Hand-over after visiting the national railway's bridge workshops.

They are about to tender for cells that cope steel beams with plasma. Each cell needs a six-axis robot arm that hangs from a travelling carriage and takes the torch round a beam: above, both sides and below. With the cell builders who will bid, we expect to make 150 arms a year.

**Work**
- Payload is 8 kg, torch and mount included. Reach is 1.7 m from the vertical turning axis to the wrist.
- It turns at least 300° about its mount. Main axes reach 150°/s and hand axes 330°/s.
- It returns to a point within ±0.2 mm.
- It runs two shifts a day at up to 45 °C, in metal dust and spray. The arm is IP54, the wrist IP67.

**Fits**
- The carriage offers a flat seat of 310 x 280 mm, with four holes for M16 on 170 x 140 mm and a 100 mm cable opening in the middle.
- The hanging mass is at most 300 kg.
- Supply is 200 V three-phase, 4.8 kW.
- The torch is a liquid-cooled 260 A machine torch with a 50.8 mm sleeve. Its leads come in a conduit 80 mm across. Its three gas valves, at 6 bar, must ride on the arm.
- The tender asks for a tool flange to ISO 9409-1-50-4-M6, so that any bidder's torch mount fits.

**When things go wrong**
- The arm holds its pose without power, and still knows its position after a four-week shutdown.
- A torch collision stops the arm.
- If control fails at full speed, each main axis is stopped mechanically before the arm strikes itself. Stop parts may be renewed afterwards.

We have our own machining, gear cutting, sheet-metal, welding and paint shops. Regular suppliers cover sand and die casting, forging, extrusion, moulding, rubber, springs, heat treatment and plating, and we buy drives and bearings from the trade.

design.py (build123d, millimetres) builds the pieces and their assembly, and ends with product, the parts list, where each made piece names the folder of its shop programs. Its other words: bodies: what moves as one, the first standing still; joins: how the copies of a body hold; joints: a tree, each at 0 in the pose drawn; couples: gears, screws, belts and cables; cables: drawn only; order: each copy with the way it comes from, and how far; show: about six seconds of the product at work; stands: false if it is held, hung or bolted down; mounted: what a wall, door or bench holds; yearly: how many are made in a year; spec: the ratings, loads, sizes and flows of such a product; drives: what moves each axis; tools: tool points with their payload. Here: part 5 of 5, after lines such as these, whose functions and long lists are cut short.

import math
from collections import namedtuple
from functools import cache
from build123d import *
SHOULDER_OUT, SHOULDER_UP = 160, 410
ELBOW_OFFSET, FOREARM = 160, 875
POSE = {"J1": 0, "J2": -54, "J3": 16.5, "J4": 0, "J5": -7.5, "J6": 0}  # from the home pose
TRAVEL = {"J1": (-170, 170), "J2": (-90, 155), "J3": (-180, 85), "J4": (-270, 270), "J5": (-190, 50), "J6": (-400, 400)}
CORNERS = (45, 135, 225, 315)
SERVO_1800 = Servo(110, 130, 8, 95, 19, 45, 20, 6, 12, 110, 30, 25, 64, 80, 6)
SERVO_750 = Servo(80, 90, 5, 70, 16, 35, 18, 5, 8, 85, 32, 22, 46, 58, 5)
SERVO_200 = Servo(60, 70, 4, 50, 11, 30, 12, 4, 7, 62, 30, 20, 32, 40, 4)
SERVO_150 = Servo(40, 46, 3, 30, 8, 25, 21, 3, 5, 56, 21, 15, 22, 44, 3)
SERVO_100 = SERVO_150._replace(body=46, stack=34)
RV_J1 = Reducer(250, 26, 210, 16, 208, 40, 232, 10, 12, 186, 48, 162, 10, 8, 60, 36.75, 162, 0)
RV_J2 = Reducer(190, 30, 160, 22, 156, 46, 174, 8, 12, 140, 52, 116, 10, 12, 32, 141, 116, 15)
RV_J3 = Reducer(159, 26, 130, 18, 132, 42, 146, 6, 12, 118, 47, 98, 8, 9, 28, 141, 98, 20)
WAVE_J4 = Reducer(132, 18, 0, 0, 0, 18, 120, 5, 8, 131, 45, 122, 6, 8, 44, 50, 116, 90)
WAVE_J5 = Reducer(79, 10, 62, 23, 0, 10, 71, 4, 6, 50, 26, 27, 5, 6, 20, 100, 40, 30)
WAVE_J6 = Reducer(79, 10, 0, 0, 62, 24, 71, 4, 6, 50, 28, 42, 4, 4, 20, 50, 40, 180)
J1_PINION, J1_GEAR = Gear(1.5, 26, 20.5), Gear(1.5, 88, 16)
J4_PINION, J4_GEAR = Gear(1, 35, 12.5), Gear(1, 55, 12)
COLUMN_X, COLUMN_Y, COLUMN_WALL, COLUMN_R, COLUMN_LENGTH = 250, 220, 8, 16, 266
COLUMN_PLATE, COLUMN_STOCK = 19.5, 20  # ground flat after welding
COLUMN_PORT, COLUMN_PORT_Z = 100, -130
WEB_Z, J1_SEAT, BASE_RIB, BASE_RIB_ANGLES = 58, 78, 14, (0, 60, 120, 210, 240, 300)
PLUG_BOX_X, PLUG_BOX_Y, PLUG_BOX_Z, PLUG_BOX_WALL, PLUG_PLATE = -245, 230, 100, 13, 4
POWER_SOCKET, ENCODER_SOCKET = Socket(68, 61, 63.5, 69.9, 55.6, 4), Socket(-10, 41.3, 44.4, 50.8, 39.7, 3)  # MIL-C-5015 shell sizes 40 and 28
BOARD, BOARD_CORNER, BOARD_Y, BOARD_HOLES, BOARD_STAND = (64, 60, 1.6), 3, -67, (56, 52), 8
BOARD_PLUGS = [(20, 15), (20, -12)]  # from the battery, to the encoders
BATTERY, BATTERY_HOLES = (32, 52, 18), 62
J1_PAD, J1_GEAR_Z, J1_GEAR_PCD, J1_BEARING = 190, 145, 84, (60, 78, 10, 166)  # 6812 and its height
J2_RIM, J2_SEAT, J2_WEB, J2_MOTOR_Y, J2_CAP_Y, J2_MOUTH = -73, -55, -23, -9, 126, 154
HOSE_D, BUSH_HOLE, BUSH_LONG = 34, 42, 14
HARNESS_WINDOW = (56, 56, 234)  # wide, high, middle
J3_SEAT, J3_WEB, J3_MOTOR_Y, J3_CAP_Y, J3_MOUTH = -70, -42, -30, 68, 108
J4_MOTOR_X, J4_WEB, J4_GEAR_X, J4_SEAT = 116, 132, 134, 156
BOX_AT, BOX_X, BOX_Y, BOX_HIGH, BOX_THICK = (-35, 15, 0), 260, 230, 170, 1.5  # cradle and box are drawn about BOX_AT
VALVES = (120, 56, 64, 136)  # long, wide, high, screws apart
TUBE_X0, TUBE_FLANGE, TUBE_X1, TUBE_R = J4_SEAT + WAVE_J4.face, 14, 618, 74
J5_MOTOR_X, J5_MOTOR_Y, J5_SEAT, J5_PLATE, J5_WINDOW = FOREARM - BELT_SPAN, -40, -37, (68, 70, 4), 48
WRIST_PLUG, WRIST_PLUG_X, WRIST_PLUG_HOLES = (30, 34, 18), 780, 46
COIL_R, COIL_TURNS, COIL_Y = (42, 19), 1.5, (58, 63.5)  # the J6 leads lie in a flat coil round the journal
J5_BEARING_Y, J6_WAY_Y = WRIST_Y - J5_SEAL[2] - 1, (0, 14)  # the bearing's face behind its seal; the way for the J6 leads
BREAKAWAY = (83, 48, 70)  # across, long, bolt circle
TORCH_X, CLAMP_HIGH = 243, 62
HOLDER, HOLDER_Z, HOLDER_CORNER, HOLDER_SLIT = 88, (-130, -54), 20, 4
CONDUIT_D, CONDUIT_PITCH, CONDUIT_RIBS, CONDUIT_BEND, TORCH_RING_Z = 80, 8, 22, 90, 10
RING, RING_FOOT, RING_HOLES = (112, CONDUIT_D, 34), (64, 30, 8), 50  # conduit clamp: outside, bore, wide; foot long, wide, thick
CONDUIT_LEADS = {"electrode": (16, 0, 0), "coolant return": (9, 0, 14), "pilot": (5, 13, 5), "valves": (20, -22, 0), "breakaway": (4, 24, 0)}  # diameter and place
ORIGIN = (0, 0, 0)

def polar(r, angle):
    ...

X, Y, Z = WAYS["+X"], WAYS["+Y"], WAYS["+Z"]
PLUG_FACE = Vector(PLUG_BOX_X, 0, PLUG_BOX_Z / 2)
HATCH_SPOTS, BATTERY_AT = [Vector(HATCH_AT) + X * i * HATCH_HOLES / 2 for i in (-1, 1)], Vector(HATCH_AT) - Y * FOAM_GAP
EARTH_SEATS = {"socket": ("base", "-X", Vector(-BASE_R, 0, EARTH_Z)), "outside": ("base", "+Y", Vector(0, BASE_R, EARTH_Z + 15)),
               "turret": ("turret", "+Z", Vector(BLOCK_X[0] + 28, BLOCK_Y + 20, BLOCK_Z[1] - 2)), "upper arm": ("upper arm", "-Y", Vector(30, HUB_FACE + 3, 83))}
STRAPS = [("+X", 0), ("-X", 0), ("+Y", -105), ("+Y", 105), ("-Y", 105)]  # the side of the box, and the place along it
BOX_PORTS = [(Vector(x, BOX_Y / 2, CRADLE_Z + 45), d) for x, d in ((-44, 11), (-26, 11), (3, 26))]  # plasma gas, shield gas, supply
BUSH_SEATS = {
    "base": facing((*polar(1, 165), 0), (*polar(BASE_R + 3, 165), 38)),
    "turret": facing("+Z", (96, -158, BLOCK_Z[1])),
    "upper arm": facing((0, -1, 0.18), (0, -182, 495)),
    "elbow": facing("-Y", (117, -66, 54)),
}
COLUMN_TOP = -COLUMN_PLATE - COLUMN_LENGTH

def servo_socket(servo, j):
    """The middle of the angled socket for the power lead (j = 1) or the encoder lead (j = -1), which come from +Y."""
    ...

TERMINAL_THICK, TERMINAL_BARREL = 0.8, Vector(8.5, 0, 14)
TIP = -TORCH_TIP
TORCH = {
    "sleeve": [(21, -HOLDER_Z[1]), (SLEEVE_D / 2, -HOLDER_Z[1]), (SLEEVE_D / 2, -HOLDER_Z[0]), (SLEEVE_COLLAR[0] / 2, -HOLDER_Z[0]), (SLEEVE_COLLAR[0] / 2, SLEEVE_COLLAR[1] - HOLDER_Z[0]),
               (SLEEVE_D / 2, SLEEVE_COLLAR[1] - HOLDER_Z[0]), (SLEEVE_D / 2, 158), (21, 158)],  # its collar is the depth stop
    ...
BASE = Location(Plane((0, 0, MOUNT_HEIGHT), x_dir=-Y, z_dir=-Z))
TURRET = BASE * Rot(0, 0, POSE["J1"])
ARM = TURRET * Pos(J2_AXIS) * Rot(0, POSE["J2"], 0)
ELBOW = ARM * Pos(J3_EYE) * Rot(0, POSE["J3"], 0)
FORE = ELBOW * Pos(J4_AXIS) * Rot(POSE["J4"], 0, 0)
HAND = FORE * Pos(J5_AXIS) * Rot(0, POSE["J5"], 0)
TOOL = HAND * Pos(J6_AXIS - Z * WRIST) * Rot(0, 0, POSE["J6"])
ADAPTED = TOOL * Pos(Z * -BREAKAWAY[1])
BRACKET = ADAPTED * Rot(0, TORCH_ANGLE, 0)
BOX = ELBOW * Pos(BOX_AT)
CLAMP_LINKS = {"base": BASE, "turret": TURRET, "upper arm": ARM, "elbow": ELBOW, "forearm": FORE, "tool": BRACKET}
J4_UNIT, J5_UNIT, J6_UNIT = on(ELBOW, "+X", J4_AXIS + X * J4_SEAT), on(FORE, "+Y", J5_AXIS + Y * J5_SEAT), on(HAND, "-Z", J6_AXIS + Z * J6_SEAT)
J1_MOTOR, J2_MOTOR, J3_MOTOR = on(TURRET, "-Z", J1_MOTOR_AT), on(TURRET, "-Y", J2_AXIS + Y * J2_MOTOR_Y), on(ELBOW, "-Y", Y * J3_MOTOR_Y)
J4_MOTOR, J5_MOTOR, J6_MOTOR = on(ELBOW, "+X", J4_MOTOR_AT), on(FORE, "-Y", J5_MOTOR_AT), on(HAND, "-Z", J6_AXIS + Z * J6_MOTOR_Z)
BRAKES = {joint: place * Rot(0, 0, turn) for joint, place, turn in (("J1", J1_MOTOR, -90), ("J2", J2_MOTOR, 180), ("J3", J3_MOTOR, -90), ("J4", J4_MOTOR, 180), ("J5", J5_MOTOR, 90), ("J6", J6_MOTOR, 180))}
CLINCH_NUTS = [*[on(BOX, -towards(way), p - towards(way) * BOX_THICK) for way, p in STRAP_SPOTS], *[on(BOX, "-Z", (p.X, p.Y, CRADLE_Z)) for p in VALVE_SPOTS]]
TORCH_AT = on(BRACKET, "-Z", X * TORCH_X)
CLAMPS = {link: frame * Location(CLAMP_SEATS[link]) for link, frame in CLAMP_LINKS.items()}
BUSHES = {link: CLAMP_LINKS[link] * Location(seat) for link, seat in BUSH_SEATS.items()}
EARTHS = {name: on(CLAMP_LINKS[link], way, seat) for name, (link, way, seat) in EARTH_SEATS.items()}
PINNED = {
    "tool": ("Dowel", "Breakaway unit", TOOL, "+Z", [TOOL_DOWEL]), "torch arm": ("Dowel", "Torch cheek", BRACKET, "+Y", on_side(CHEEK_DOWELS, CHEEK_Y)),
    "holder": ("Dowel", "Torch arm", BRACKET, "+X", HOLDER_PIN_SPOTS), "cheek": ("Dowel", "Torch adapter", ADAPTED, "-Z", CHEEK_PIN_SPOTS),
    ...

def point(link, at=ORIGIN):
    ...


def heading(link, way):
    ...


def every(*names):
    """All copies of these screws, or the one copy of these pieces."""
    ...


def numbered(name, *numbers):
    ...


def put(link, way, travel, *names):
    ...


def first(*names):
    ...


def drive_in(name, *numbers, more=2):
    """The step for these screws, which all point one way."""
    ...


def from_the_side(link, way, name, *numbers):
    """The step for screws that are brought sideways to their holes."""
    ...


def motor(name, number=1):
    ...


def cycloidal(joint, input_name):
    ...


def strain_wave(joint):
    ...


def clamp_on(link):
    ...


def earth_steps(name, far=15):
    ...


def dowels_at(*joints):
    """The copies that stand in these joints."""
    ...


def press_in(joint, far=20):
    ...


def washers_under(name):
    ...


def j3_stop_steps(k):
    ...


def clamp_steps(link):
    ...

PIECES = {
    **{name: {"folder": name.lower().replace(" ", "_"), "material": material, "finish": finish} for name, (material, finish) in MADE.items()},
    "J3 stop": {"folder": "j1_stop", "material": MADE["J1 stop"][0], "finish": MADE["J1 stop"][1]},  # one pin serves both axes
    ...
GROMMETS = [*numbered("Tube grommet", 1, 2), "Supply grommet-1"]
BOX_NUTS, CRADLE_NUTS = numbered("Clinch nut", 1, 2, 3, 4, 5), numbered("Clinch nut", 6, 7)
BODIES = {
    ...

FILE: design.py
    "tool": every("Tool flange", "J6 reducer output", "Flange screw", "J6 face ring", "Breakaway unit", "Breakaway screw", "Torch adapter", "Adapter screw", "Torch cheek", "Cheek foot screw",
                  "Torch arm", "Cheek screw", "Torch holder", "Holder screw", "Pinch screw", *[f"Torch {part}" for part in TORCH], "Conduit end", *clamp_on("tool"),
                  *dowels_at("flange", "tool", "adapter", "cheek", "torch arm", "holder")),

    "J1 input": every("J1 reducer input", "J1 centre gear", "J1 gear screw", "Centre bearing inner ring"),
    "J1 rotor": every("Large servo rotor-1", "J1 pinion", "J1 pinion washer", "J1 pinion screw, thread lock"),
    "J2 rotor": every("Large servo rotor-2", "J2 input gear", "J2 input screw, thread lock"),
    "J3 rotor": every("J3 servo rotor", "J3 input gear", "J3 input screw, thread lock"),
    "J4 input": every("J4 wave generator", "J4 gear"),
    "J4 rotor": every("J4 servo rotor", "J4 pinion", "J4 pinion washer", "J4 pinion screw, thread lock"),
    "J5 input": every("J5 wave generator", "Pulley-2", "Pulley set screw-2"),
    "J5 rotor": every("J5 servo rotor", "Pulley-1", "Pulley set screw-1"),
    "J6 rotor": every("J6 servo rotor", "J6 wave generator", "J6 input screw, thread lock"),
}


def hinge(name, parent, child, link, way, at=ORIGIN):
    limits = {"range": [end - POSE[name] for end in TRAVEL[name]]} if name in TRAVEL else {}
    return {"name": name, "type": "hinge", "on": parent, "moves": child, "at": point(link, at), "axis": heading(link, way), **limits}


def geared(follower, driver, ratio, a, b, **words):
    return {"follows": follower, "drive": driver, "ratio": ratio, "between": every(a, b), **words}


def servo_drive(joint, name, number, rated, peak, speed):
    return {"joint": joint, "by": motor(name, number)[:2], "rated": rated, "peak": peak, "speed": speed, "brake": True}


# ---------------------------------------------------------------- cables
LINKS = {**CLAMP_LINKS, "wrist": HAND}
SERVOS = {"J1": ("turret", SERVO_1800), "J2": ("turret", SERVO_1800), "J3": ("elbow", SERVO_750), "J4": ("elbow", SERVO_200), "J5": ("forearm", SERVO_150), "J6": ("wrist", SERVO_100)}


def via(body, *stations, frame=None):
    """Stations (place, heading) of a route on one link."""
    return [[body, point(frame or LINKS[body], at), heading(frame or LINKS[body], way)] for at, way in stations]


def lane(route, u, v):
    """The route moved sideways, for one lead of a bundle."""
    before, moved = Vector(route[0][2]), []
    side = (X - before * X.dot(before)).normalized()
    for body, at, way in route:
        along = Vector(way)
        side, before = side - (before + along) * side.dot(along) / (1 + before.dot(along)), along
        moved.append([body, [round(c, 2) for c in Vector(at) + side * u + along.cross(side) * v], way])
    return moved


def cable(d, route, finish="black rubber"):
    return {"d": d, "finish": finish, "through": route}


def through_clamp(link):
    return via(link, *[((i * RING[2] / 2, 0, CLAMP_HIGH), "+X") for i in (-1, 1)], frame=CLAMPS[link])


def plugged(joint, j, alongside=True):
    """The end of a lead: along the motor's side, then round into its socket."""
    body, servo = SERVOS[joint]
    socket, out = servo_socket(servo, j), servo.square / 2 + 0.04 * servo.square + 2
    side = [((0.6 * socket.X, out, 10 - servo.body), "-Z"), ((0.75 * socket.X, 0.45 * servo.square + 2, socket.Z + 0.16 * servo.square), (0, -0.35, -1))]
    return via(body, *side * alongside, (socket, "-Y"), frame=BRAKES[joint])


def through_bush(link, way):
    """Outward (way = 1) or inward (way = -1)."""
    return via(link, *[(Z * z, Z * way) for z in (-BUSH_LONG, 3)[::way]], frame=BUSHES[link])


def behind(socket, y=0, z=0):
    """A contact on the back of a socket."""
    return PLUG_FACE + Vector(14 - PLUG_PLATE, socket.y + y, z)


def earthed(name, way=-1):
    """Into (way = -1) or out of the barrel of an earth terminal."""
    return via(EARTH_SEATS[name][0], (TERMINAL_BARREL, Z * way), frame=EARTHS[name])


def wrist_coil(j):
    """A flying lead of the J6 motor, from its plug round the coil and through the journal; J5 winds the coil between 1.3 and 2 turns."""
    y, count = COIL_Y[j < 0], round(4 * COIL_TURNS)
    rounds = [(polar(COIL_R[0] + (COIL_R[1] - COIL_R[0]) * k / count, 90 * (k - 1)), polar(1, 90 * k + 7 * bool(k))) for k in range(count + 1)]
    route = via("forearm", ((WRIST_PLUG_X + WRIST_PLUG[0] / 2, COIL_Y[0], -9 * j), "+X"), *[((FOREARM + u, y, v), (du, 0, dv)) for (u, v), (du, dv) in rounds],
                ((FOREARM - 11, y - 2, 2), (0.2, -0.45, -1)), ((FOREARM - 2 - 3 * j, 38, -6), (0.1, -1, 0)), ((FOREARM - 1 - 3 * j, J5_BEARING_Y, -6), (0.1, -1, 0)))
    route += via("wrist", ((28, sum(J6_WAY_Y) / 2, -6 + 3 * j), "+X"))
    return route + via("wrist", *[((6, 17, servo_socket(SERVO_100, j).Z - 3), "-X")] * (j < 0), (servo_socket(SERVO_100, j), (-1, -0.9 * (j < 0), 0.4)), frame=BRAKES["J6"])


# The leads lie in a loop in the base, which takes up the twist of J1 and lets the connector plate come away.
UP_J1 = (via("base", ((-108, 38, 21), (1, 0.2, -0.1)), ((0, 95, 19), (1, 0.15, 0)), ((98, 0, 19), (0.1, -1, 0)), ((44, -96, 19), (-1, -0.1, 0)), ((0, -38, 17), "+Y"), ((0, 0, 52), "+Z"))
         + via("turret", ((0, 0, J1_PAD - 4), "+Z")))
INTO_NECK = via("turret", ((44, 0, HARNESS_WINDOW[2] + 8), "+X"))
TO_SHOULDER = via("turret", ((90, -48, 218), (0.25, -1, -0.3)), ((96, -112, 205), "-Y"))
# The hose bows out past the hub and snakes up the hollow arm, which is the slack that J2 draws on.
SHOULDER_HOSE = (through_bush("turret", 1) + via("turret", ((132, -194, 325), (0.6, -0.45, 1)))
                 + via("upper arm", ((18, -203, 35), (0.4, 0.1, 1)), ((24, -183, 135), (-0.3, 0.15, 1))))
UP_THE_ARM = via("upper arm", ((-24, -168, 260), (0, 0.1, 1)), ((16, -150, 385), (0, 0.14, 1)))
ELBOW_HOSE = (through_bush("upper arm", 1) + via("upper arm", ((8, -245, 570), (0.2, -0.2, 1)))
              + via("elbow", ((70, -228, 28), (0.8, 0.55, 0.45)), (BUSH_SEATS["elbow"].offset(50).origin, (0.05, 1, 0))) + through_bush("elbow", -1))
THROUGH_J4 = (via("elbow", ((92, 14, 72), (-0.8, 0.3, 0.6)), ((52, 18, 122), (0, -0.15, 1)), ((96, 0, ELBOW_OFFSET), "+X"))
              + via("forearm", ((TUBE_X0 + 20, 0, 0), "+X"), ((TUBE_X1 + 10, 0, 0), "+X")))
HOSE = SHOULDER_HOSE + UP_THE_ARM + ELBOW_HOSE  # in one piece, from the turret's bush to the elbow's
TO_ELBOW = UP_J1 + INTO_NECK + TO_SHOULDER + HOSE


def servo_lead(joint, j, d, u, v):
    """The power and brake lead (j = 1) or the encoder lead (j = -1) of one motor, from its socket in the base."""
    shared = {"J1": UP_J1, "J2": UP_J1 + INTO_NECK}.get(joint, TO_ELBOW)
    route = lane(via("base", (behind(POWER_SOCKET if j > 0 else ENCODER_SOCKET, 0, -4), "+X")) + through_bush("base", -1) + shared, u, v)
    if joint == "J2":
        route += via("turret", ((SHOULDER_OUT - 50 - 8 * j, 14 + 6 * j, 292), (0.6, 0.4, 1)))
    elif joint == "J3":
        route += via("elbow", ((88, -12, 36 + 5 * j), (-1, 0.25, -0.6)))
    elif joint == "J4":
        route += via("elbow", ((100, -22 + 4 * j, 84), (-0.3, -0.1, 1)))
    elif joint == "J5":
        route += lane(THROUGH_J4, 3 * j, 3) + via("forearm", ((J5_MOTOR_X - 42, 24, -6 * j), (1, 0.8, 0)))
    elif joint == "J6":
        route += lane(THROUGH_J4, 3 * j, -3) + via("forearm", ((J5_MOTOR_X - 25, 24, -24 * j), (1, 0.5, 0)), ((J5_MOTOR_X + 18, 51, -21 * j), (1, 0.5, 0.25 * j)))
        return cable(d, route + via("forearm", ((WRIST_PLUG_X - WRIST_PLUG[0] / 2, COIL_Y[0], -9 * j), "+X")), LEAD_COLOUR[j])
    return cable(d, route + plugged(joint, j, joint != "J5"), LEAD_COLOUR[j])


LEAD_COLOUR, EARTH_COLOUR = {1: "#c8641e plastic", -1: "#2f7d46 plastic"}, "#9ab82a plastic"
LEADS = [("J1", 1, 9, -5, 10), ("J1", -1, 4.5, -12, 4), ("J2", 1, 9, 5, 10), ("J2", -1, 4.5, 12, 4), ("J3", 1, 6.5, 0, 2), ("J3", -1, 4.5, -6.5, 2),
         ("J4", 1, 5, 6.5, 2), ("J4", -1, 4.5, 8.5, -3.5), ("J5", 1, 5, 3, -4), ("J5", -1, 4.5, -3, -4), ("J6", 1, 5, 3, -9.5), ("J6", -1, 4.5, -3, -9.5)]

# The conduit: a hanging loop for J1, an arch for J2, a curl round the elbow for J3, and a bow behind the forearm for J4, from which J5 draws its slack through the guide.
CONDUIT_TO_ELBOW = (
    through_clamp("base") + via("base", ((-245, 222, 360), (-0.2, 0.2, 1)), ((-385, 264, 490), (-1, 0.1, 0)))
    + via("turret", ((-492, 250, 365), (0.1, -0.2, -1)), ((-330, 165, 270), (1, -0.65, 0.15))) + through_clamp("turret")
    + via("turret", ((-268, -215, 170), (-0.15, -1, -0.9)), ((-200, -382, 108), (1, -0.75, 0.15)))
    + via("upper arm", ((-262, -410, 88), (1, 0.2, 0.08)), ((-98, -332, 152), (0.85, 0.45, 0.6))) + through_clamp("upper arm")
    + via("upper arm", ((92, -212, 402), (0.6, 0.85, 0.35)), ((115, 0, 420), (-0.16, 1, 0)), ((52, 172, 430), (-0.7, 0.8, 0.3)), ((-9, 212, 548), (0, -0.2, 1)))
    + via("elbow", ((36, 170, -4), (0.55, -0.4, 0.8))) + through_clamp("elbow"))
CONDUIT_TO_TORCH = (
    via("forearm", ((235, 128, 112), (0.8, 0, 0.8)), ((400, 66, 270), (1, -0.4, 0))) + through_clamp("forearm") + via("forearm", ((740, -6, 120), (1, 0.24, 0.1)))
    + via("tool", ((TORCH_X - CONDUIT_BEND, 0, HOLDER_Z[1] + CONDUIT_RIBS * CONDUIT_PITCH + CONDUIT_BEND), "+X")))
INTO_TORCH = via("tool", ((TORCH_X, 0, HOLDER_Z[1] + CONDUIT_RIBS * CONDUIT_PITCH), "-Z"), ((TORCH_X, 0, -TORCH["body"][0][1]), "-Z"))
SLEEVED_LOOP = via("elbow", ((150, 212, 150), (-0.3, 0.75, 0.9)), ((62, 252, 238), (-1, 0, 0.7)), ((-22, 196, 282), (-0.35, -1, 0.1)))  # the valves' supply
WHOLE_CONDUIT = CONDUIT_TO_ELBOW + CONDUIT_TO_TORCH


def conduit_lead(name, shared, *rest):
    d, u, v = CONDUIT_LEADS[name]
    return cable(d, lane(shared, u, v) + [station for route in rest for station in route])


def gas_tube(port, reach, u):
    loop = via("elbow", (port - Y * (BOX_Y - VALVES[0]) / 2, "+Y"), (port + Y * 8, "+Y"), frame=BOX) + via("elbow", ((-10, 230, 180), (0.5, 0.5, -0.8)), ((45, reach, 60), (0.3, 0.1, -1)), ((62, reach - 100, 8), (0.1, -1, 0.1)))
    return cable(6, loop + lane(through_clamp("elbow") + CONDUIT_TO_TORCH + INTO_TORCH, u, -13), "#3f74b8 plastic")


def down_the_column(x):
    return via("base", ((x, 0, COLUMN_TOP - COLUMN_PLATE), "+Z"), ((x, COLUMN_Y / 2, COLUMN_PORT_Z), "+Y"))


def supply(socket, d, x):
    """From the carriage, down the column and round the base, clear of the turret's ears, to a socket."""
    return cable(d, down_the_column(x) + via("base", ((x - 5, 228 + x, 10), "+Z"), ((-75, 222 + x, 130), (-1, -0.4, 0.2)), ((-300, socket.y + 60, 180), (-1, -0.45, 0.1)),
                                             ((-395, socket.y + 10, 118), (0, -0.15, -1)), (PLUG_FACE + Vector(-PLUG_PLATE - 8, socket.y, 0), "+X")))


PACK_PLUG, ENCODER_PLUG = (PLUG_FACE + Vector(BOARD_STAND + BOARD[2], BOARD_Y + u, v) for u, v in BOARD_PLUGS)
# Rails, all from the controller's cabinet, whose breakers and drives limit each current, and whose two-channel stop circuit cuts the drives, the brakes' 24 V and the arc:
#   200 V three-phase from the six servo drives, by the power socket: J1 and J2 10 A (28 peak) on 1.5 mm2 and two 23 A contacts a phase, J3 4 A (12) on 0.75 mm2 and one,
#   J4 to J6 1.6 A (5) on 0.5 mm2 and a 13 A contact; J6 by the wrist plug too. With six motor earths and twelve brake contacts that fills 42 of 46.
#   Earth: on 4 mm2 by the power socket's 46 A contact to a screw in the base, and by a second lead to a screw outside; by a core of each motor's power lead to that motor
#   and its link; and from the turret to the upper arm, which has no motor, by a 4 mm2 lead that is tied to the hose.
#   24 V, 2.6 A from the drives' brake outputs, on a pair in each motor's power lead; the brakes hold without it.
#   5 V, 0.6 A and the serial lines of the six encoders, by the encoder socket, on one screened lead each.
#   3.6 V, under 1 mA from the battery, through the battery board into the encoder socket, keeps the turn counts; the board's second plug stays free for the fresh pack.
#   24 V, 1 A from the process outputs to the gas valves, in the supply bundle; the breakaway's switch opens the stop circuit by its own lead.
#   The plasma source feeds the torch by a water-cooled electrode lead (260 A), its return hose and a pilot lead; the work closes the circuit.
# The motors' leads are wrapped to fill the bush in the base.
# The conduit's leads come from the cell's cable chain; they are drawn from the lead star on
CABLES = [
    cable(CONDUIT_D, via("base", (Z * CLAMP_HIGH, "+X"), frame=CLAMPS["base"]) + WHOLE_CONDUIT[1:], "#1c1c1d plastic"), cable(HOSE_D, HOSE),
    supply(POWER_SOCKET, 24, 10), supply(ENCODER_SOCKET, 17, -14),
    *[servo_lead(*lead) for lead in LEADS], *[cable(d, wrist_coil(j), LEAD_COLOUR[j]) for joint, j, d, *_ in LEADS if joint == "J6"],
    cable(3, via("base", (BATTERY_AT + Y * BATTERY[2], "+Y"), ((-184, -66, 40), (0, 0.6, -1)), ((-205, -66, 22), (-1, -0.5, 0)), ((-220, -78, 48), (0.2, 0, 1)), ((-200, -60, 72), (0.3, 1, 0)), (PACK_PLUG, "-X")),
          "#c0281e plastic"),  # its slack lets the cover come away
    cable(3, via("base", (ENCODER_PLUG, "+X"), (behind(ENCODER_SOCKET, -24, -12) + X * 16, "+Y"), (behind(ENCODER_SOCKET, -12, -10), "-X")), "#c0281e plastic"),
    cable(4.2, via("base", (behind(POWER_SOCKET, -14, -20), "+X"), (PLUG_FACE + Vector(32, 28, -28), "-Y")) + earthed("socket"), EARTH_COLOUR),
    cable(4.2, down_the_column(30) + via("base", ((34, 205, -30), (0, 0.2, 1))) + earthed("outside"), EARTH_COLOUR),
    cable(4.2, earthed("turret", 1) + via("turret", ((111, -177, 325), (0.55, -0.25, 1)))
          + via("upper arm", ((0, -184, 28), (0.3, 0.1, 1)), ((2, -177, 80), (0.5, 0.2, 0.8)), ((26, -172, 88), (1, 0.3, -0.5))) + earthed("upper arm"), EARTH_COLOUR),
    *[conduit_lead(name, WHOLE_CONDUIT + INTO_TORCH) for name in ("electrode", "coolant return", "pilot")],
    cable(44, SLEEVED_LOOP, "#1c1c1d plastic"),
    conduit_lead("valves", CONDUIT_TO_ELBOW, SLEEVED_LOOP, via("elbow", (BOX_PORTS[2][0] + Y * 8, "-Y"), (BOX_PORTS[2][0] - Y * (BOX_Y - VALVES[0]) / 2, "-Y"), frame=BOX)),
    gas_tube(BOX_PORTS[0][0], 345, 5), gas_tube(BOX_PORTS[1][0], 325, -5),
    conduit_lead("breakaway", WHOLE_CONDUIT[:-1], via("tool", ((30, 50, 150), (0.2, 0.3, -1))), via("tool", ((20, 62, -27), (-0.6, -0.6, 0)), ((0, BREAKAWAY[0] / 2, -27), "-Y"), frame=TOOL)),
]

# Motor flanges, the foot, the connector plate, and the caps and covers that have no foam gasket are laid in liquid gasket, which has no piece
# So are the wrist's fixed joints (fork, journal, both faces of the J5 unit, J6 housing, J6 unit) and its screws that stand in through holes
# The J6 motor is plugged before the wrist body goes over it; its flying leads are then passed through the journal to the wrist plug.
# The input gears of J2, J3 and J6 go onto their motors' shafts first and slide into mesh with them; here they come with their reducers
ORDER = [
    first("Base"), *earth_steps("socket", 85), *earth_steps("outside"), put(BUSHES["base"], "+Z", 30, "Hose bush-1"), drive_in("Gear room plug", 1),
    {"group": "J1 unit", "steps": [first(*cycloidal("J1", "reducer input"), "J1 tube O-ring"), put(TURRET, "+Z", 40, "J1 centre gear"), drive_in("J1 gear screw"),
                                   put(TURRET, "+Z", 20, "Centre bearing inner ring", "Centre bearing outer ring")]},
    put(BASE, "+Z", 130, "@J1 unit"), drive_in("J1 case screw"), press_in("J1"), put(BASE, "-Z", 60, "J1 back seal"),
    put(BASE, "+Z", 70, "Base lid"), drive_in("Lid screw"),
    {"group": "stop", "steps": [first("J1 stop"), put(BASE, "-Z", 70, "Stop sleeve")]}, put(BASE, "+Z", 60, "@stop"), drive_in("Stop screw", more=40),
    {"group": "turret", "steps": [first("Turret"), put(TURRET, "-Z", 65, "J1 tube seal"), put(TURRET, "-Z", 10, "J1 face ring"), put(BUSHES["turret"], "+Z", 20, "Hose bush-2"),
                                  drive_in("Gear room plug", 2), drive_in("Gear room plug", 3), *earth_steps("turret")]},
    put(TURRET, "+Z", 70, "@turret"), drive_in("J1 output screw"), put(TURRET, "-Z", 200, "J1 cable tube"), drive_in("J1 tube screw"),
    {"group": "J1 drive", "steps": [first(*motor("Large")), put(J1_MOTOR, "+Z", 25, "J1 pinion"), put(J1_MOTOR, "+Z", 10, "J1 pinion washer"), drive_in("J1 pinion screw, thread lock")]},
    put(TURRET, "+Z", 70, "@J1 drive"), drive_in("J1 motor screw"),
    put(TURRET, "-Y", 50, *cycloidal("J2", "input gear")), drive_in("J2 case screw"), press_in("J2"),
    put(TURRET, "+Y", 190, *motor("Large", 2)), drive_in("J2 motor screw"), drive_in("J2 input screw, thread lock"),
    {"group": "upper arm", "steps": [first("Upper arm"), put(ARM, "+Y", 50, "J2 face ring", "J3 face ring"), *earth_steps("upper arm", 90), *j3_stop_steps(1), *j3_stop_steps(2)]},
    put(ARM, "-Y", 50, "@upper arm"), put(ARM, "-Y", 20, *washers_under("Hub screw")), drive_in("Hub screw"), put(BUSHES["upper arm"], "+Z", 20, "Hose bush-3"),
    {"group": "elbow", "steps": [
        first("Elbow housing"), put(ELBOW, "+X", 80, "J4 tube seal", "J4 face ring"), put(BUSHES["elbow"], "+Z", 20, "Hose bush-4"), drive_in("Gear room plug", 4),
        put(ELBOW, "-Y", 30, *cycloidal("J3", "input gear")), drive_in("J3 case screw"), press_in("J3"),
        put(ELBOW, "+Y", 140, *motor("J3")), drive_in("J3 motor screw"), drive_in("J3 input screw, thread lock"),
        {"group": "J4 unit", "steps": [first(*strain_wave("J4"), "J4 tube O-ring"), put(ELBOW, "-X", 20, "J4 gear")]}, put(ELBOW, "+X", 80, "@J4 unit"), drive_in("J4 case screw"),
        {"group": "J4 drive", "steps": [first(*motor("J4")), put(J4_MOTOR, "+Z", 20, "J4 pinion"), put(J4_MOTOR, "+Z", 10, "J4 pinion washer"), drive_in("J4 pinion screw, thread lock")]},
        put(ELBOW, "-X", 160, "@J4 drive"), drive_in("J4 motor screw"), put(FORE, "+X", 110, "J4 cable tube"), drive_in("J4 tube screw")]},
    put(ELBOW, "+Y", 60, "@elbow"), put(ARM, "-Y", 30, *washers_under("Eye screw")), drive_in("Eye screw"), drive_in("Grease plug"), drive_in("Blanking screw", 1), drive_in("Blanking screw", 2),
    {"group": "tube", "steps": [first("Forearm tube"), press_in("fork")]},
    put(FORE, "+X", 20, *dowels_at("J4")), put(FORE, "+X", 30, "@tube"), *[from_the_side(FORE, (0, *polar(1, angle)), "Forearm screw", 2 * k + 1, 2 * k + 2) for k, angle in enumerate(CORNERS)],
    put(FORE, "+X", 20, "Fork"), from_the_side(FORE, "+Y", "Fork screw", 1, 2, 3), from_the_side(FORE, "-Y", "Fork screw", 4, 5, 6),
    {"group": "wrist", "steps": [
        first("J6 housing"), press_in("J6 housing"), put(HAND, "-Z", 40, *strain_wave("J6")), drive_in("J6 case screw"), put(HAND, "+Z", 30, *motor("J6")), drive_in("J6 motor screw"), drive_in("J6 input screw, thread lock"),
        put(HAND, "+Z", 100, "Wrist body"), drive_in("J6 housing screw"), press_in("wrist", 30), put(HAND, "+Y", 15, "Wrist bearing inner ring", "Wrist bearing outer ring"),
        put(HAND, "+Y", 10, "Wrist seal")]},  # lip outward, with grease behind it
    put(FORE, "+X", 130, "@wrist"), put(FORE, "-Y", 45, *strain_wave("J5")), drive_in("J5 case screw"), drive_in("J5 output screw", more=60),
    put(FORE, "+Y", 35, "J5 journal"), drive_in("Journal screw"), put(FORE, "+Y", 15, "Wrist plug"), drive_in("Wrist plug screw"),
    {"group": "J5 drive", "steps": [first(*motor("J5")), put(FORE, "-Y", 30, "J5 motor plate"), drive_in("J5 motor screw")]},
    put(FORE, "-Y", 110, "@J5 drive"), drive_in("Motor plate screw"),
    # The belt is laid round the loose pulleys, and all three slide onto the shafts while the motor plate is slid in; the plate is then drawn back and tightened.
    {"group": "belt", "steps": [first("Pulley-1", "Pulley-2"), {"put": ["J5 belt-1"], "in_place": "wound"}]},
    put(FORE, "-Y", 20, "@belt"), drive_in("Pulley set screw", 1), drive_in("Pulley set screw", 2),
    {"group": "flange", "steps": [first("Tool flange"), put(TOOL, "+Z", 8, "J6 face ring"), press_in("flange")]}, put(TOOL, "-Z", 15, "@flange"), drive_in("Flange screw"),
    {"group": "connector plate", "steps": [
        first("Connector plate"), put(BASE, "-X", 15, *numbered("Standoff", 1, 2, 3, 4)), put(BASE, "-X", 20, "Power socket", "Encoder socket"), drive_in("Socket screw"), drive_in("Power socket screw"),
        put(BASE, "+X", 15, "Battery board"), drive_in("Board screw")]},
    put(BASE, "-X", 30, "@connector plate"), drive_in("Connector plate screw"),
    {"group": "battery", "steps": [first("Battery cover"), put(BASE, "+Y", 10, "Battery gasket"), put(BASE, "+Y", 15, "Encoder battery"), drive_in("Battery screw")]},
    put(BASE, "-Y", 60, "@battery"), drive_in("Battery cover screw"),
    {"group": "hood", "steps": [first("J1 motor hood"), put(TURRET, "+X", 10, "Hood gasket")]},
    put(TURRET, "+Z", 260, "@hood"), drive_in("Hood screw"), put(TURRET, "-Y", 10, "Cable box cover"), drive_in("Cable box screw"), put(TURRET, "+X", 12, "J2 buffer"), put(TURRET, "+Z", 28, "J2 back buffer"),
    put(TURRET, "+Y", 45, "Shoulder cap"), drive_in("Shoulder cap screw"), put(ELBOW, "+Y", 55, "Elbow cap"), drive_in("Elbow cap screw"),
    put(ELBOW, "-X", 100, "Elbow back cover"), drive_in("Back cover screw"), put(ELBOW, "-Y", 10, "Grease nipple"), put(ELBOW, "+Y", 10, "Grease vent"),
    put(FORE, "-Y", 25, "Side cover-1"), drive_in("Side cover screw", 1, 2, 3, 4), put(FORE, "+Y", 25, "Side cover-2"), drive_in("Side cover screw", 5, 6, 7, 8),
    {"group": "column", "steps": [first("Column foot"), put(BASE, "-Z", 20, "Column tube"), put(BASE, "-Z", 20, "Ceiling plate"), put(BASE, "+X", 10, "Data plate"), drive_in("Data plate screw"),
                                  put(BASE, "+Y", 15, "Column grommet"), press_in("foot")]},
    put(BASE, "-Z", 30, "@column"), from_the_side(BASE, "+Y", "Foot bolt", 1, 3), from_the_side(BASE, "-Y", "Foot bolt", 2, 4),
    {"group": "box", "steps": [first("Valve box"), put(ELBOW, "+Z", 10, "Box rim"), *[{"put": [nut], "path": [[20 * v for v in heading(place, "+Z")], [30 * v for v in heading(ELBOW, "+Z")]]} for nut, place in zip(BOX_NUTS, CLINCH_NUTS)], put(ELBOW, "+Y", 8, *GROMMETS)]},
    {"group": "cradle", "steps": [first("Box cradle"), put(ELBOW, "-Z", 6, *CRADLE_NUTS), put(ELBOW, "+Z", 180, "@box"), *[drive_in("Strap screw", k + 1) for k in range(len(STRAPS))],
                                  put(ELBOW, "+Z", 180, "Gas valves"), drive_in("Valve screw", more=BOX_HIGH)]},
    put(ELBOW, "+Z", 20, "@cradle"), drive_in("Cradle screw", more=BOX_HIGH),
    {"group": "lid", "steps": [first("Box lid"), put(ELBOW, "-Z", 10, "Box gasket")]}, put(ELBOW, "+Z", 15, "@lid"), drive_in("Box lid screw"),
    {"group": "breakaway", "steps": [first("Breakaway unit"), press_in("tool")]}, put(TOOL, "-Z", 20, "@breakaway"), drive_in("Breakaway screw"),
    {"group": "bracket", "steps": [first("Torch adapter"), press_in("adapter"), press_in("cheek"), put(ADAPTED, "-Z", 15, "Torch cheek"), drive_in("Cheek foot screw"), press_in("torch arm")]},
    put(TOOL, "-Z", 15, "@bracket"), drive_in("Adapter screw"), put(BRACKET, "+Y", 40, "Torch arm"), drive_in("Cheek screw"), press_in("holder"),
    {"group": "torch", "steps": [first("Torch holder"), put(BRACKET, "-Z", 90, *[f"Torch {part}" for part in TORCH]), drive_in("Pinch screw", more=30)]},
    put(BRACKET, "+X", 15, "@torch"), drive_in("Holder screw"),
    # The clamps swing open for the conduit and the lead star; they are drawn shut, and these slide in
    *[step for link in CLAMPS for step in clamp_steps(link)], put(BRACKET, "+Z", 110, "Conduit end"), put(BASE, "-Z", 25, "Lead star"),
]

product = {
    "name": "Ceiling-mounted six-axis plasma cutting robot arm",
    "yearly": 150,
    "pieces": PIECES,
    "bodies": BODIES,
    "joins": [["Column foot-1", "Column tube-1", "weld"], ["Ceiling plate-1", "Column tube-1", "weld"],  # MAG fillet welds
              ["J4 gear-1", "J4 wave generator-1", "press"],  # this and the centre bearing go on over a tubular anvil under the input shaft
              ["Centre bearing inner ring-1", "J1 reducer input-1", "press"], ["Wrist bearing outer ring-1", "Wrist body-1", "press"],  # their other rings slide
              *[[copy, f"{piece}-1", "press"] for joint, (_, piece, *_) in PINNED.items() if piece for copy in dowels_at(joint)],
              ["Box rim-1", "Valve box-1", "weld"], ["Box gasket-1", "Box lid-1", "glue"], ["Battery gasket-1", "Battery cover-1", "glue"], ["J1 back seal-1", "Base-1", "press"],
              *[[copy, "Connector plate-1", "press"] for copy in numbered("Standoff", 1, 2, 3, 4)],  # these and the nuts are clinched
              *[[copy, "Valve box-1", "press"] for copy in BOX_NUTS], *[[copy, "Box cradle-1", "press"] for copy in CRADLE_NUTS],
              ["J1 tube seal-1", "Turret-1", "press"], ["J4 tube seal-1", "Elbow housing-1", "press"], ["Wrist seal-1", "Wrist body-1", "press"], ["Hood gasket-1", "J1 motor hood-1", "glue"],
              *[[f"Hose bush-{k + 1}", f"{wall}-1", "press"] for k, wall in enumerate(("Base", "Turret", "Upper arm", "Elbow housing"))], [clamp_on("base")[0], "Lead star-1", "clamp"],
              ["Torch holder-1", "Torch sleeve-1", "clamp"], [clamp_on("tool")[0], "Conduit end-1", "clamp"]],
    # The ranges are the controller's; the stops of J1 and J3 and the buffers of J2 stand up to 2 degrees beyond both their ends.
    # They hold for each axis of the bare arm alone: the controller also keeps the links apart, and the wrist within what the conduit allows
    # That is a full turn of J4, from -270 to 90, with J5 from -150 to 50; J4 goes on to 180 while J5 is under -20, and J5 folds further once J6 has turned the torch aside.
    "joints": [hinge("J1", "base", "turret", TURRET, "+Z", Z * J1_SEAT), hinge("J2", "turret", "upper arm", ARM, "+Y", Y * J2_SEAT), hinge("J3", "upper arm", "elbow", ELBOW, "+Y", Y * J3_SEAT),
               hinge("J4", "elbow", "forearm", FORE, "+X", X * J4_SEAT), hinge("J5", "forearm", "wrist", HAND, "+Y"), hinge("J6", "wrist", "tool", TOOL, "+Z", Z * 20),
               hinge("J1 input", "turret", "J1 input", TURRET, "+Z", Z * J1_GEAR_Z), hinge("J1 rotor", "turret", "J1 rotor", J1_MOTOR, "-Z"),
               hinge("J2 rotor", "turret", "J2 rotor", J2_MOTOR, "-Z"), hinge("J3 rotor", "elbow", "J3 rotor", J3_MOTOR, "-Z"),
               hinge("J4 input", "elbow", "J4 input", J4_UNIT, "+Z"), hinge("J4 rotor", "elbow", "J4 rotor", J4_MOTOR, "+Z"),
               hinge("J5 input", "forearm", "J5 input", J5_UNIT, "+Z"), hinge("J5 rotor", "forearm", "J5 rotor", J5_MOTOR, "-Z"), hinge("J6 rotor", "wrist", "J6 rotor", J6_MOTOR, "-Z")],
    # The J1 gears are counted from the turret, which carries their motor: one turn less than from the base.
    "couples": [geared("J1 input", "J1", RV_J1.ratio - 1, "J1 reducer input", "J1 reducer carrier", unit=True), geared("J1 rotor", "J1 input", -J1_GEAR.teeth / J1_PINION.teeth, "J1 pinion", "J1 centre gear"),
                geared("J2 rotor", "J2", RV_J2.ratio, "J2 input gear", "J2 reducer carrier", unit=True), geared("J3 rotor", "J3", -RV_J3.ratio, "J3 input gear", "J3 reducer carrier", unit=True),
                geared("J4 input", "J4", -WAVE_J4.ratio, "J4 wave generator", "J4 reducer output", unit=True), geared("J4 rotor", "J4 input", -J4_GEAR.teeth / J4_PINION.teeth, "J4 pinion", "J4 gear"),
                geared("J5 input", "J5", -WAVE_J5.ratio, "J5 wave generator", "J5 reducer output", unit=True),
                {"follows": "J5 rotor", "drive": "J5 input", "between": ["Pulley-1", "Pulley-2"], "belt": "J5 belt-1"},
                geared("J6 rotor", "J6", -WAVE_J6.ratio, "J6 wave generator", "J6 reducer output", unit=True)],
    "drives": [servo_drive("J1", "Large", 1, 570, 1700, 170), servo_drive("J2", "Large", 2, 680, 1950, 170), servo_drive("J3", "J3", 1, 285, 850, 175),
               servo_drive("J4", "J4", 1, 38, 112, 370), servo_drive("J5", "J5", 1, 33, 54, 375), servo_drive("J6", "J6", 1, 12, 34, 600)],
    "tools": [{"on": "Tool flange-1", "at": point(TOOL), "payload_kg": 8}],  # breakaway, bracket and torch are part of it, and are counted once more

    "cables": CABLES,
    "order": ORDER,
    "show": [{"move": {"J1": 20, "J2": 4, "J3": 4, "J5": -8}, "seconds": 0.8, "steady": True}, {"move": {"J1": 70, "J2": 105, "J3": -5, "J5": -90}, "seconds": 1.1},
             {"move": {"J1": 36, "J2": 170, "J3": -180, "J5": -135}, "seconds": 1.3}, {"move": {"J1": 0, "J4": -25, "J6": 45}, "seconds": 1.1, "steady": True},
             {"move": {"J1": 70, "J2": 105, "J3": -5, "J4": 0, "J5": -90, "J6": 0}, "seconds": 1.2}, {"move": {"J1": 0, "J2": 0, "J3": 0, "J5": 0}, "seconds": 1.1}],
    "stands": False,
    "mounted": ["Ceiling plate-1"],
    "spec": {"grams": 257000, "volts": 200, "watts": 4800, "ip": 54, "ambient": 45, "mates": [["Tool flange-1", "PCD 50"]],
             # The gas runs from the supply bundle through the valves and two tubes to the torch; only the torch's own passage is stated
             "flows": [{"of": "air", "bar": 6, "in": point(TORCH_AT, (14, 0, 153)), "out": point(TORCH_AT, Z * (TIP - 2)), "bore": 1.4}]},
}
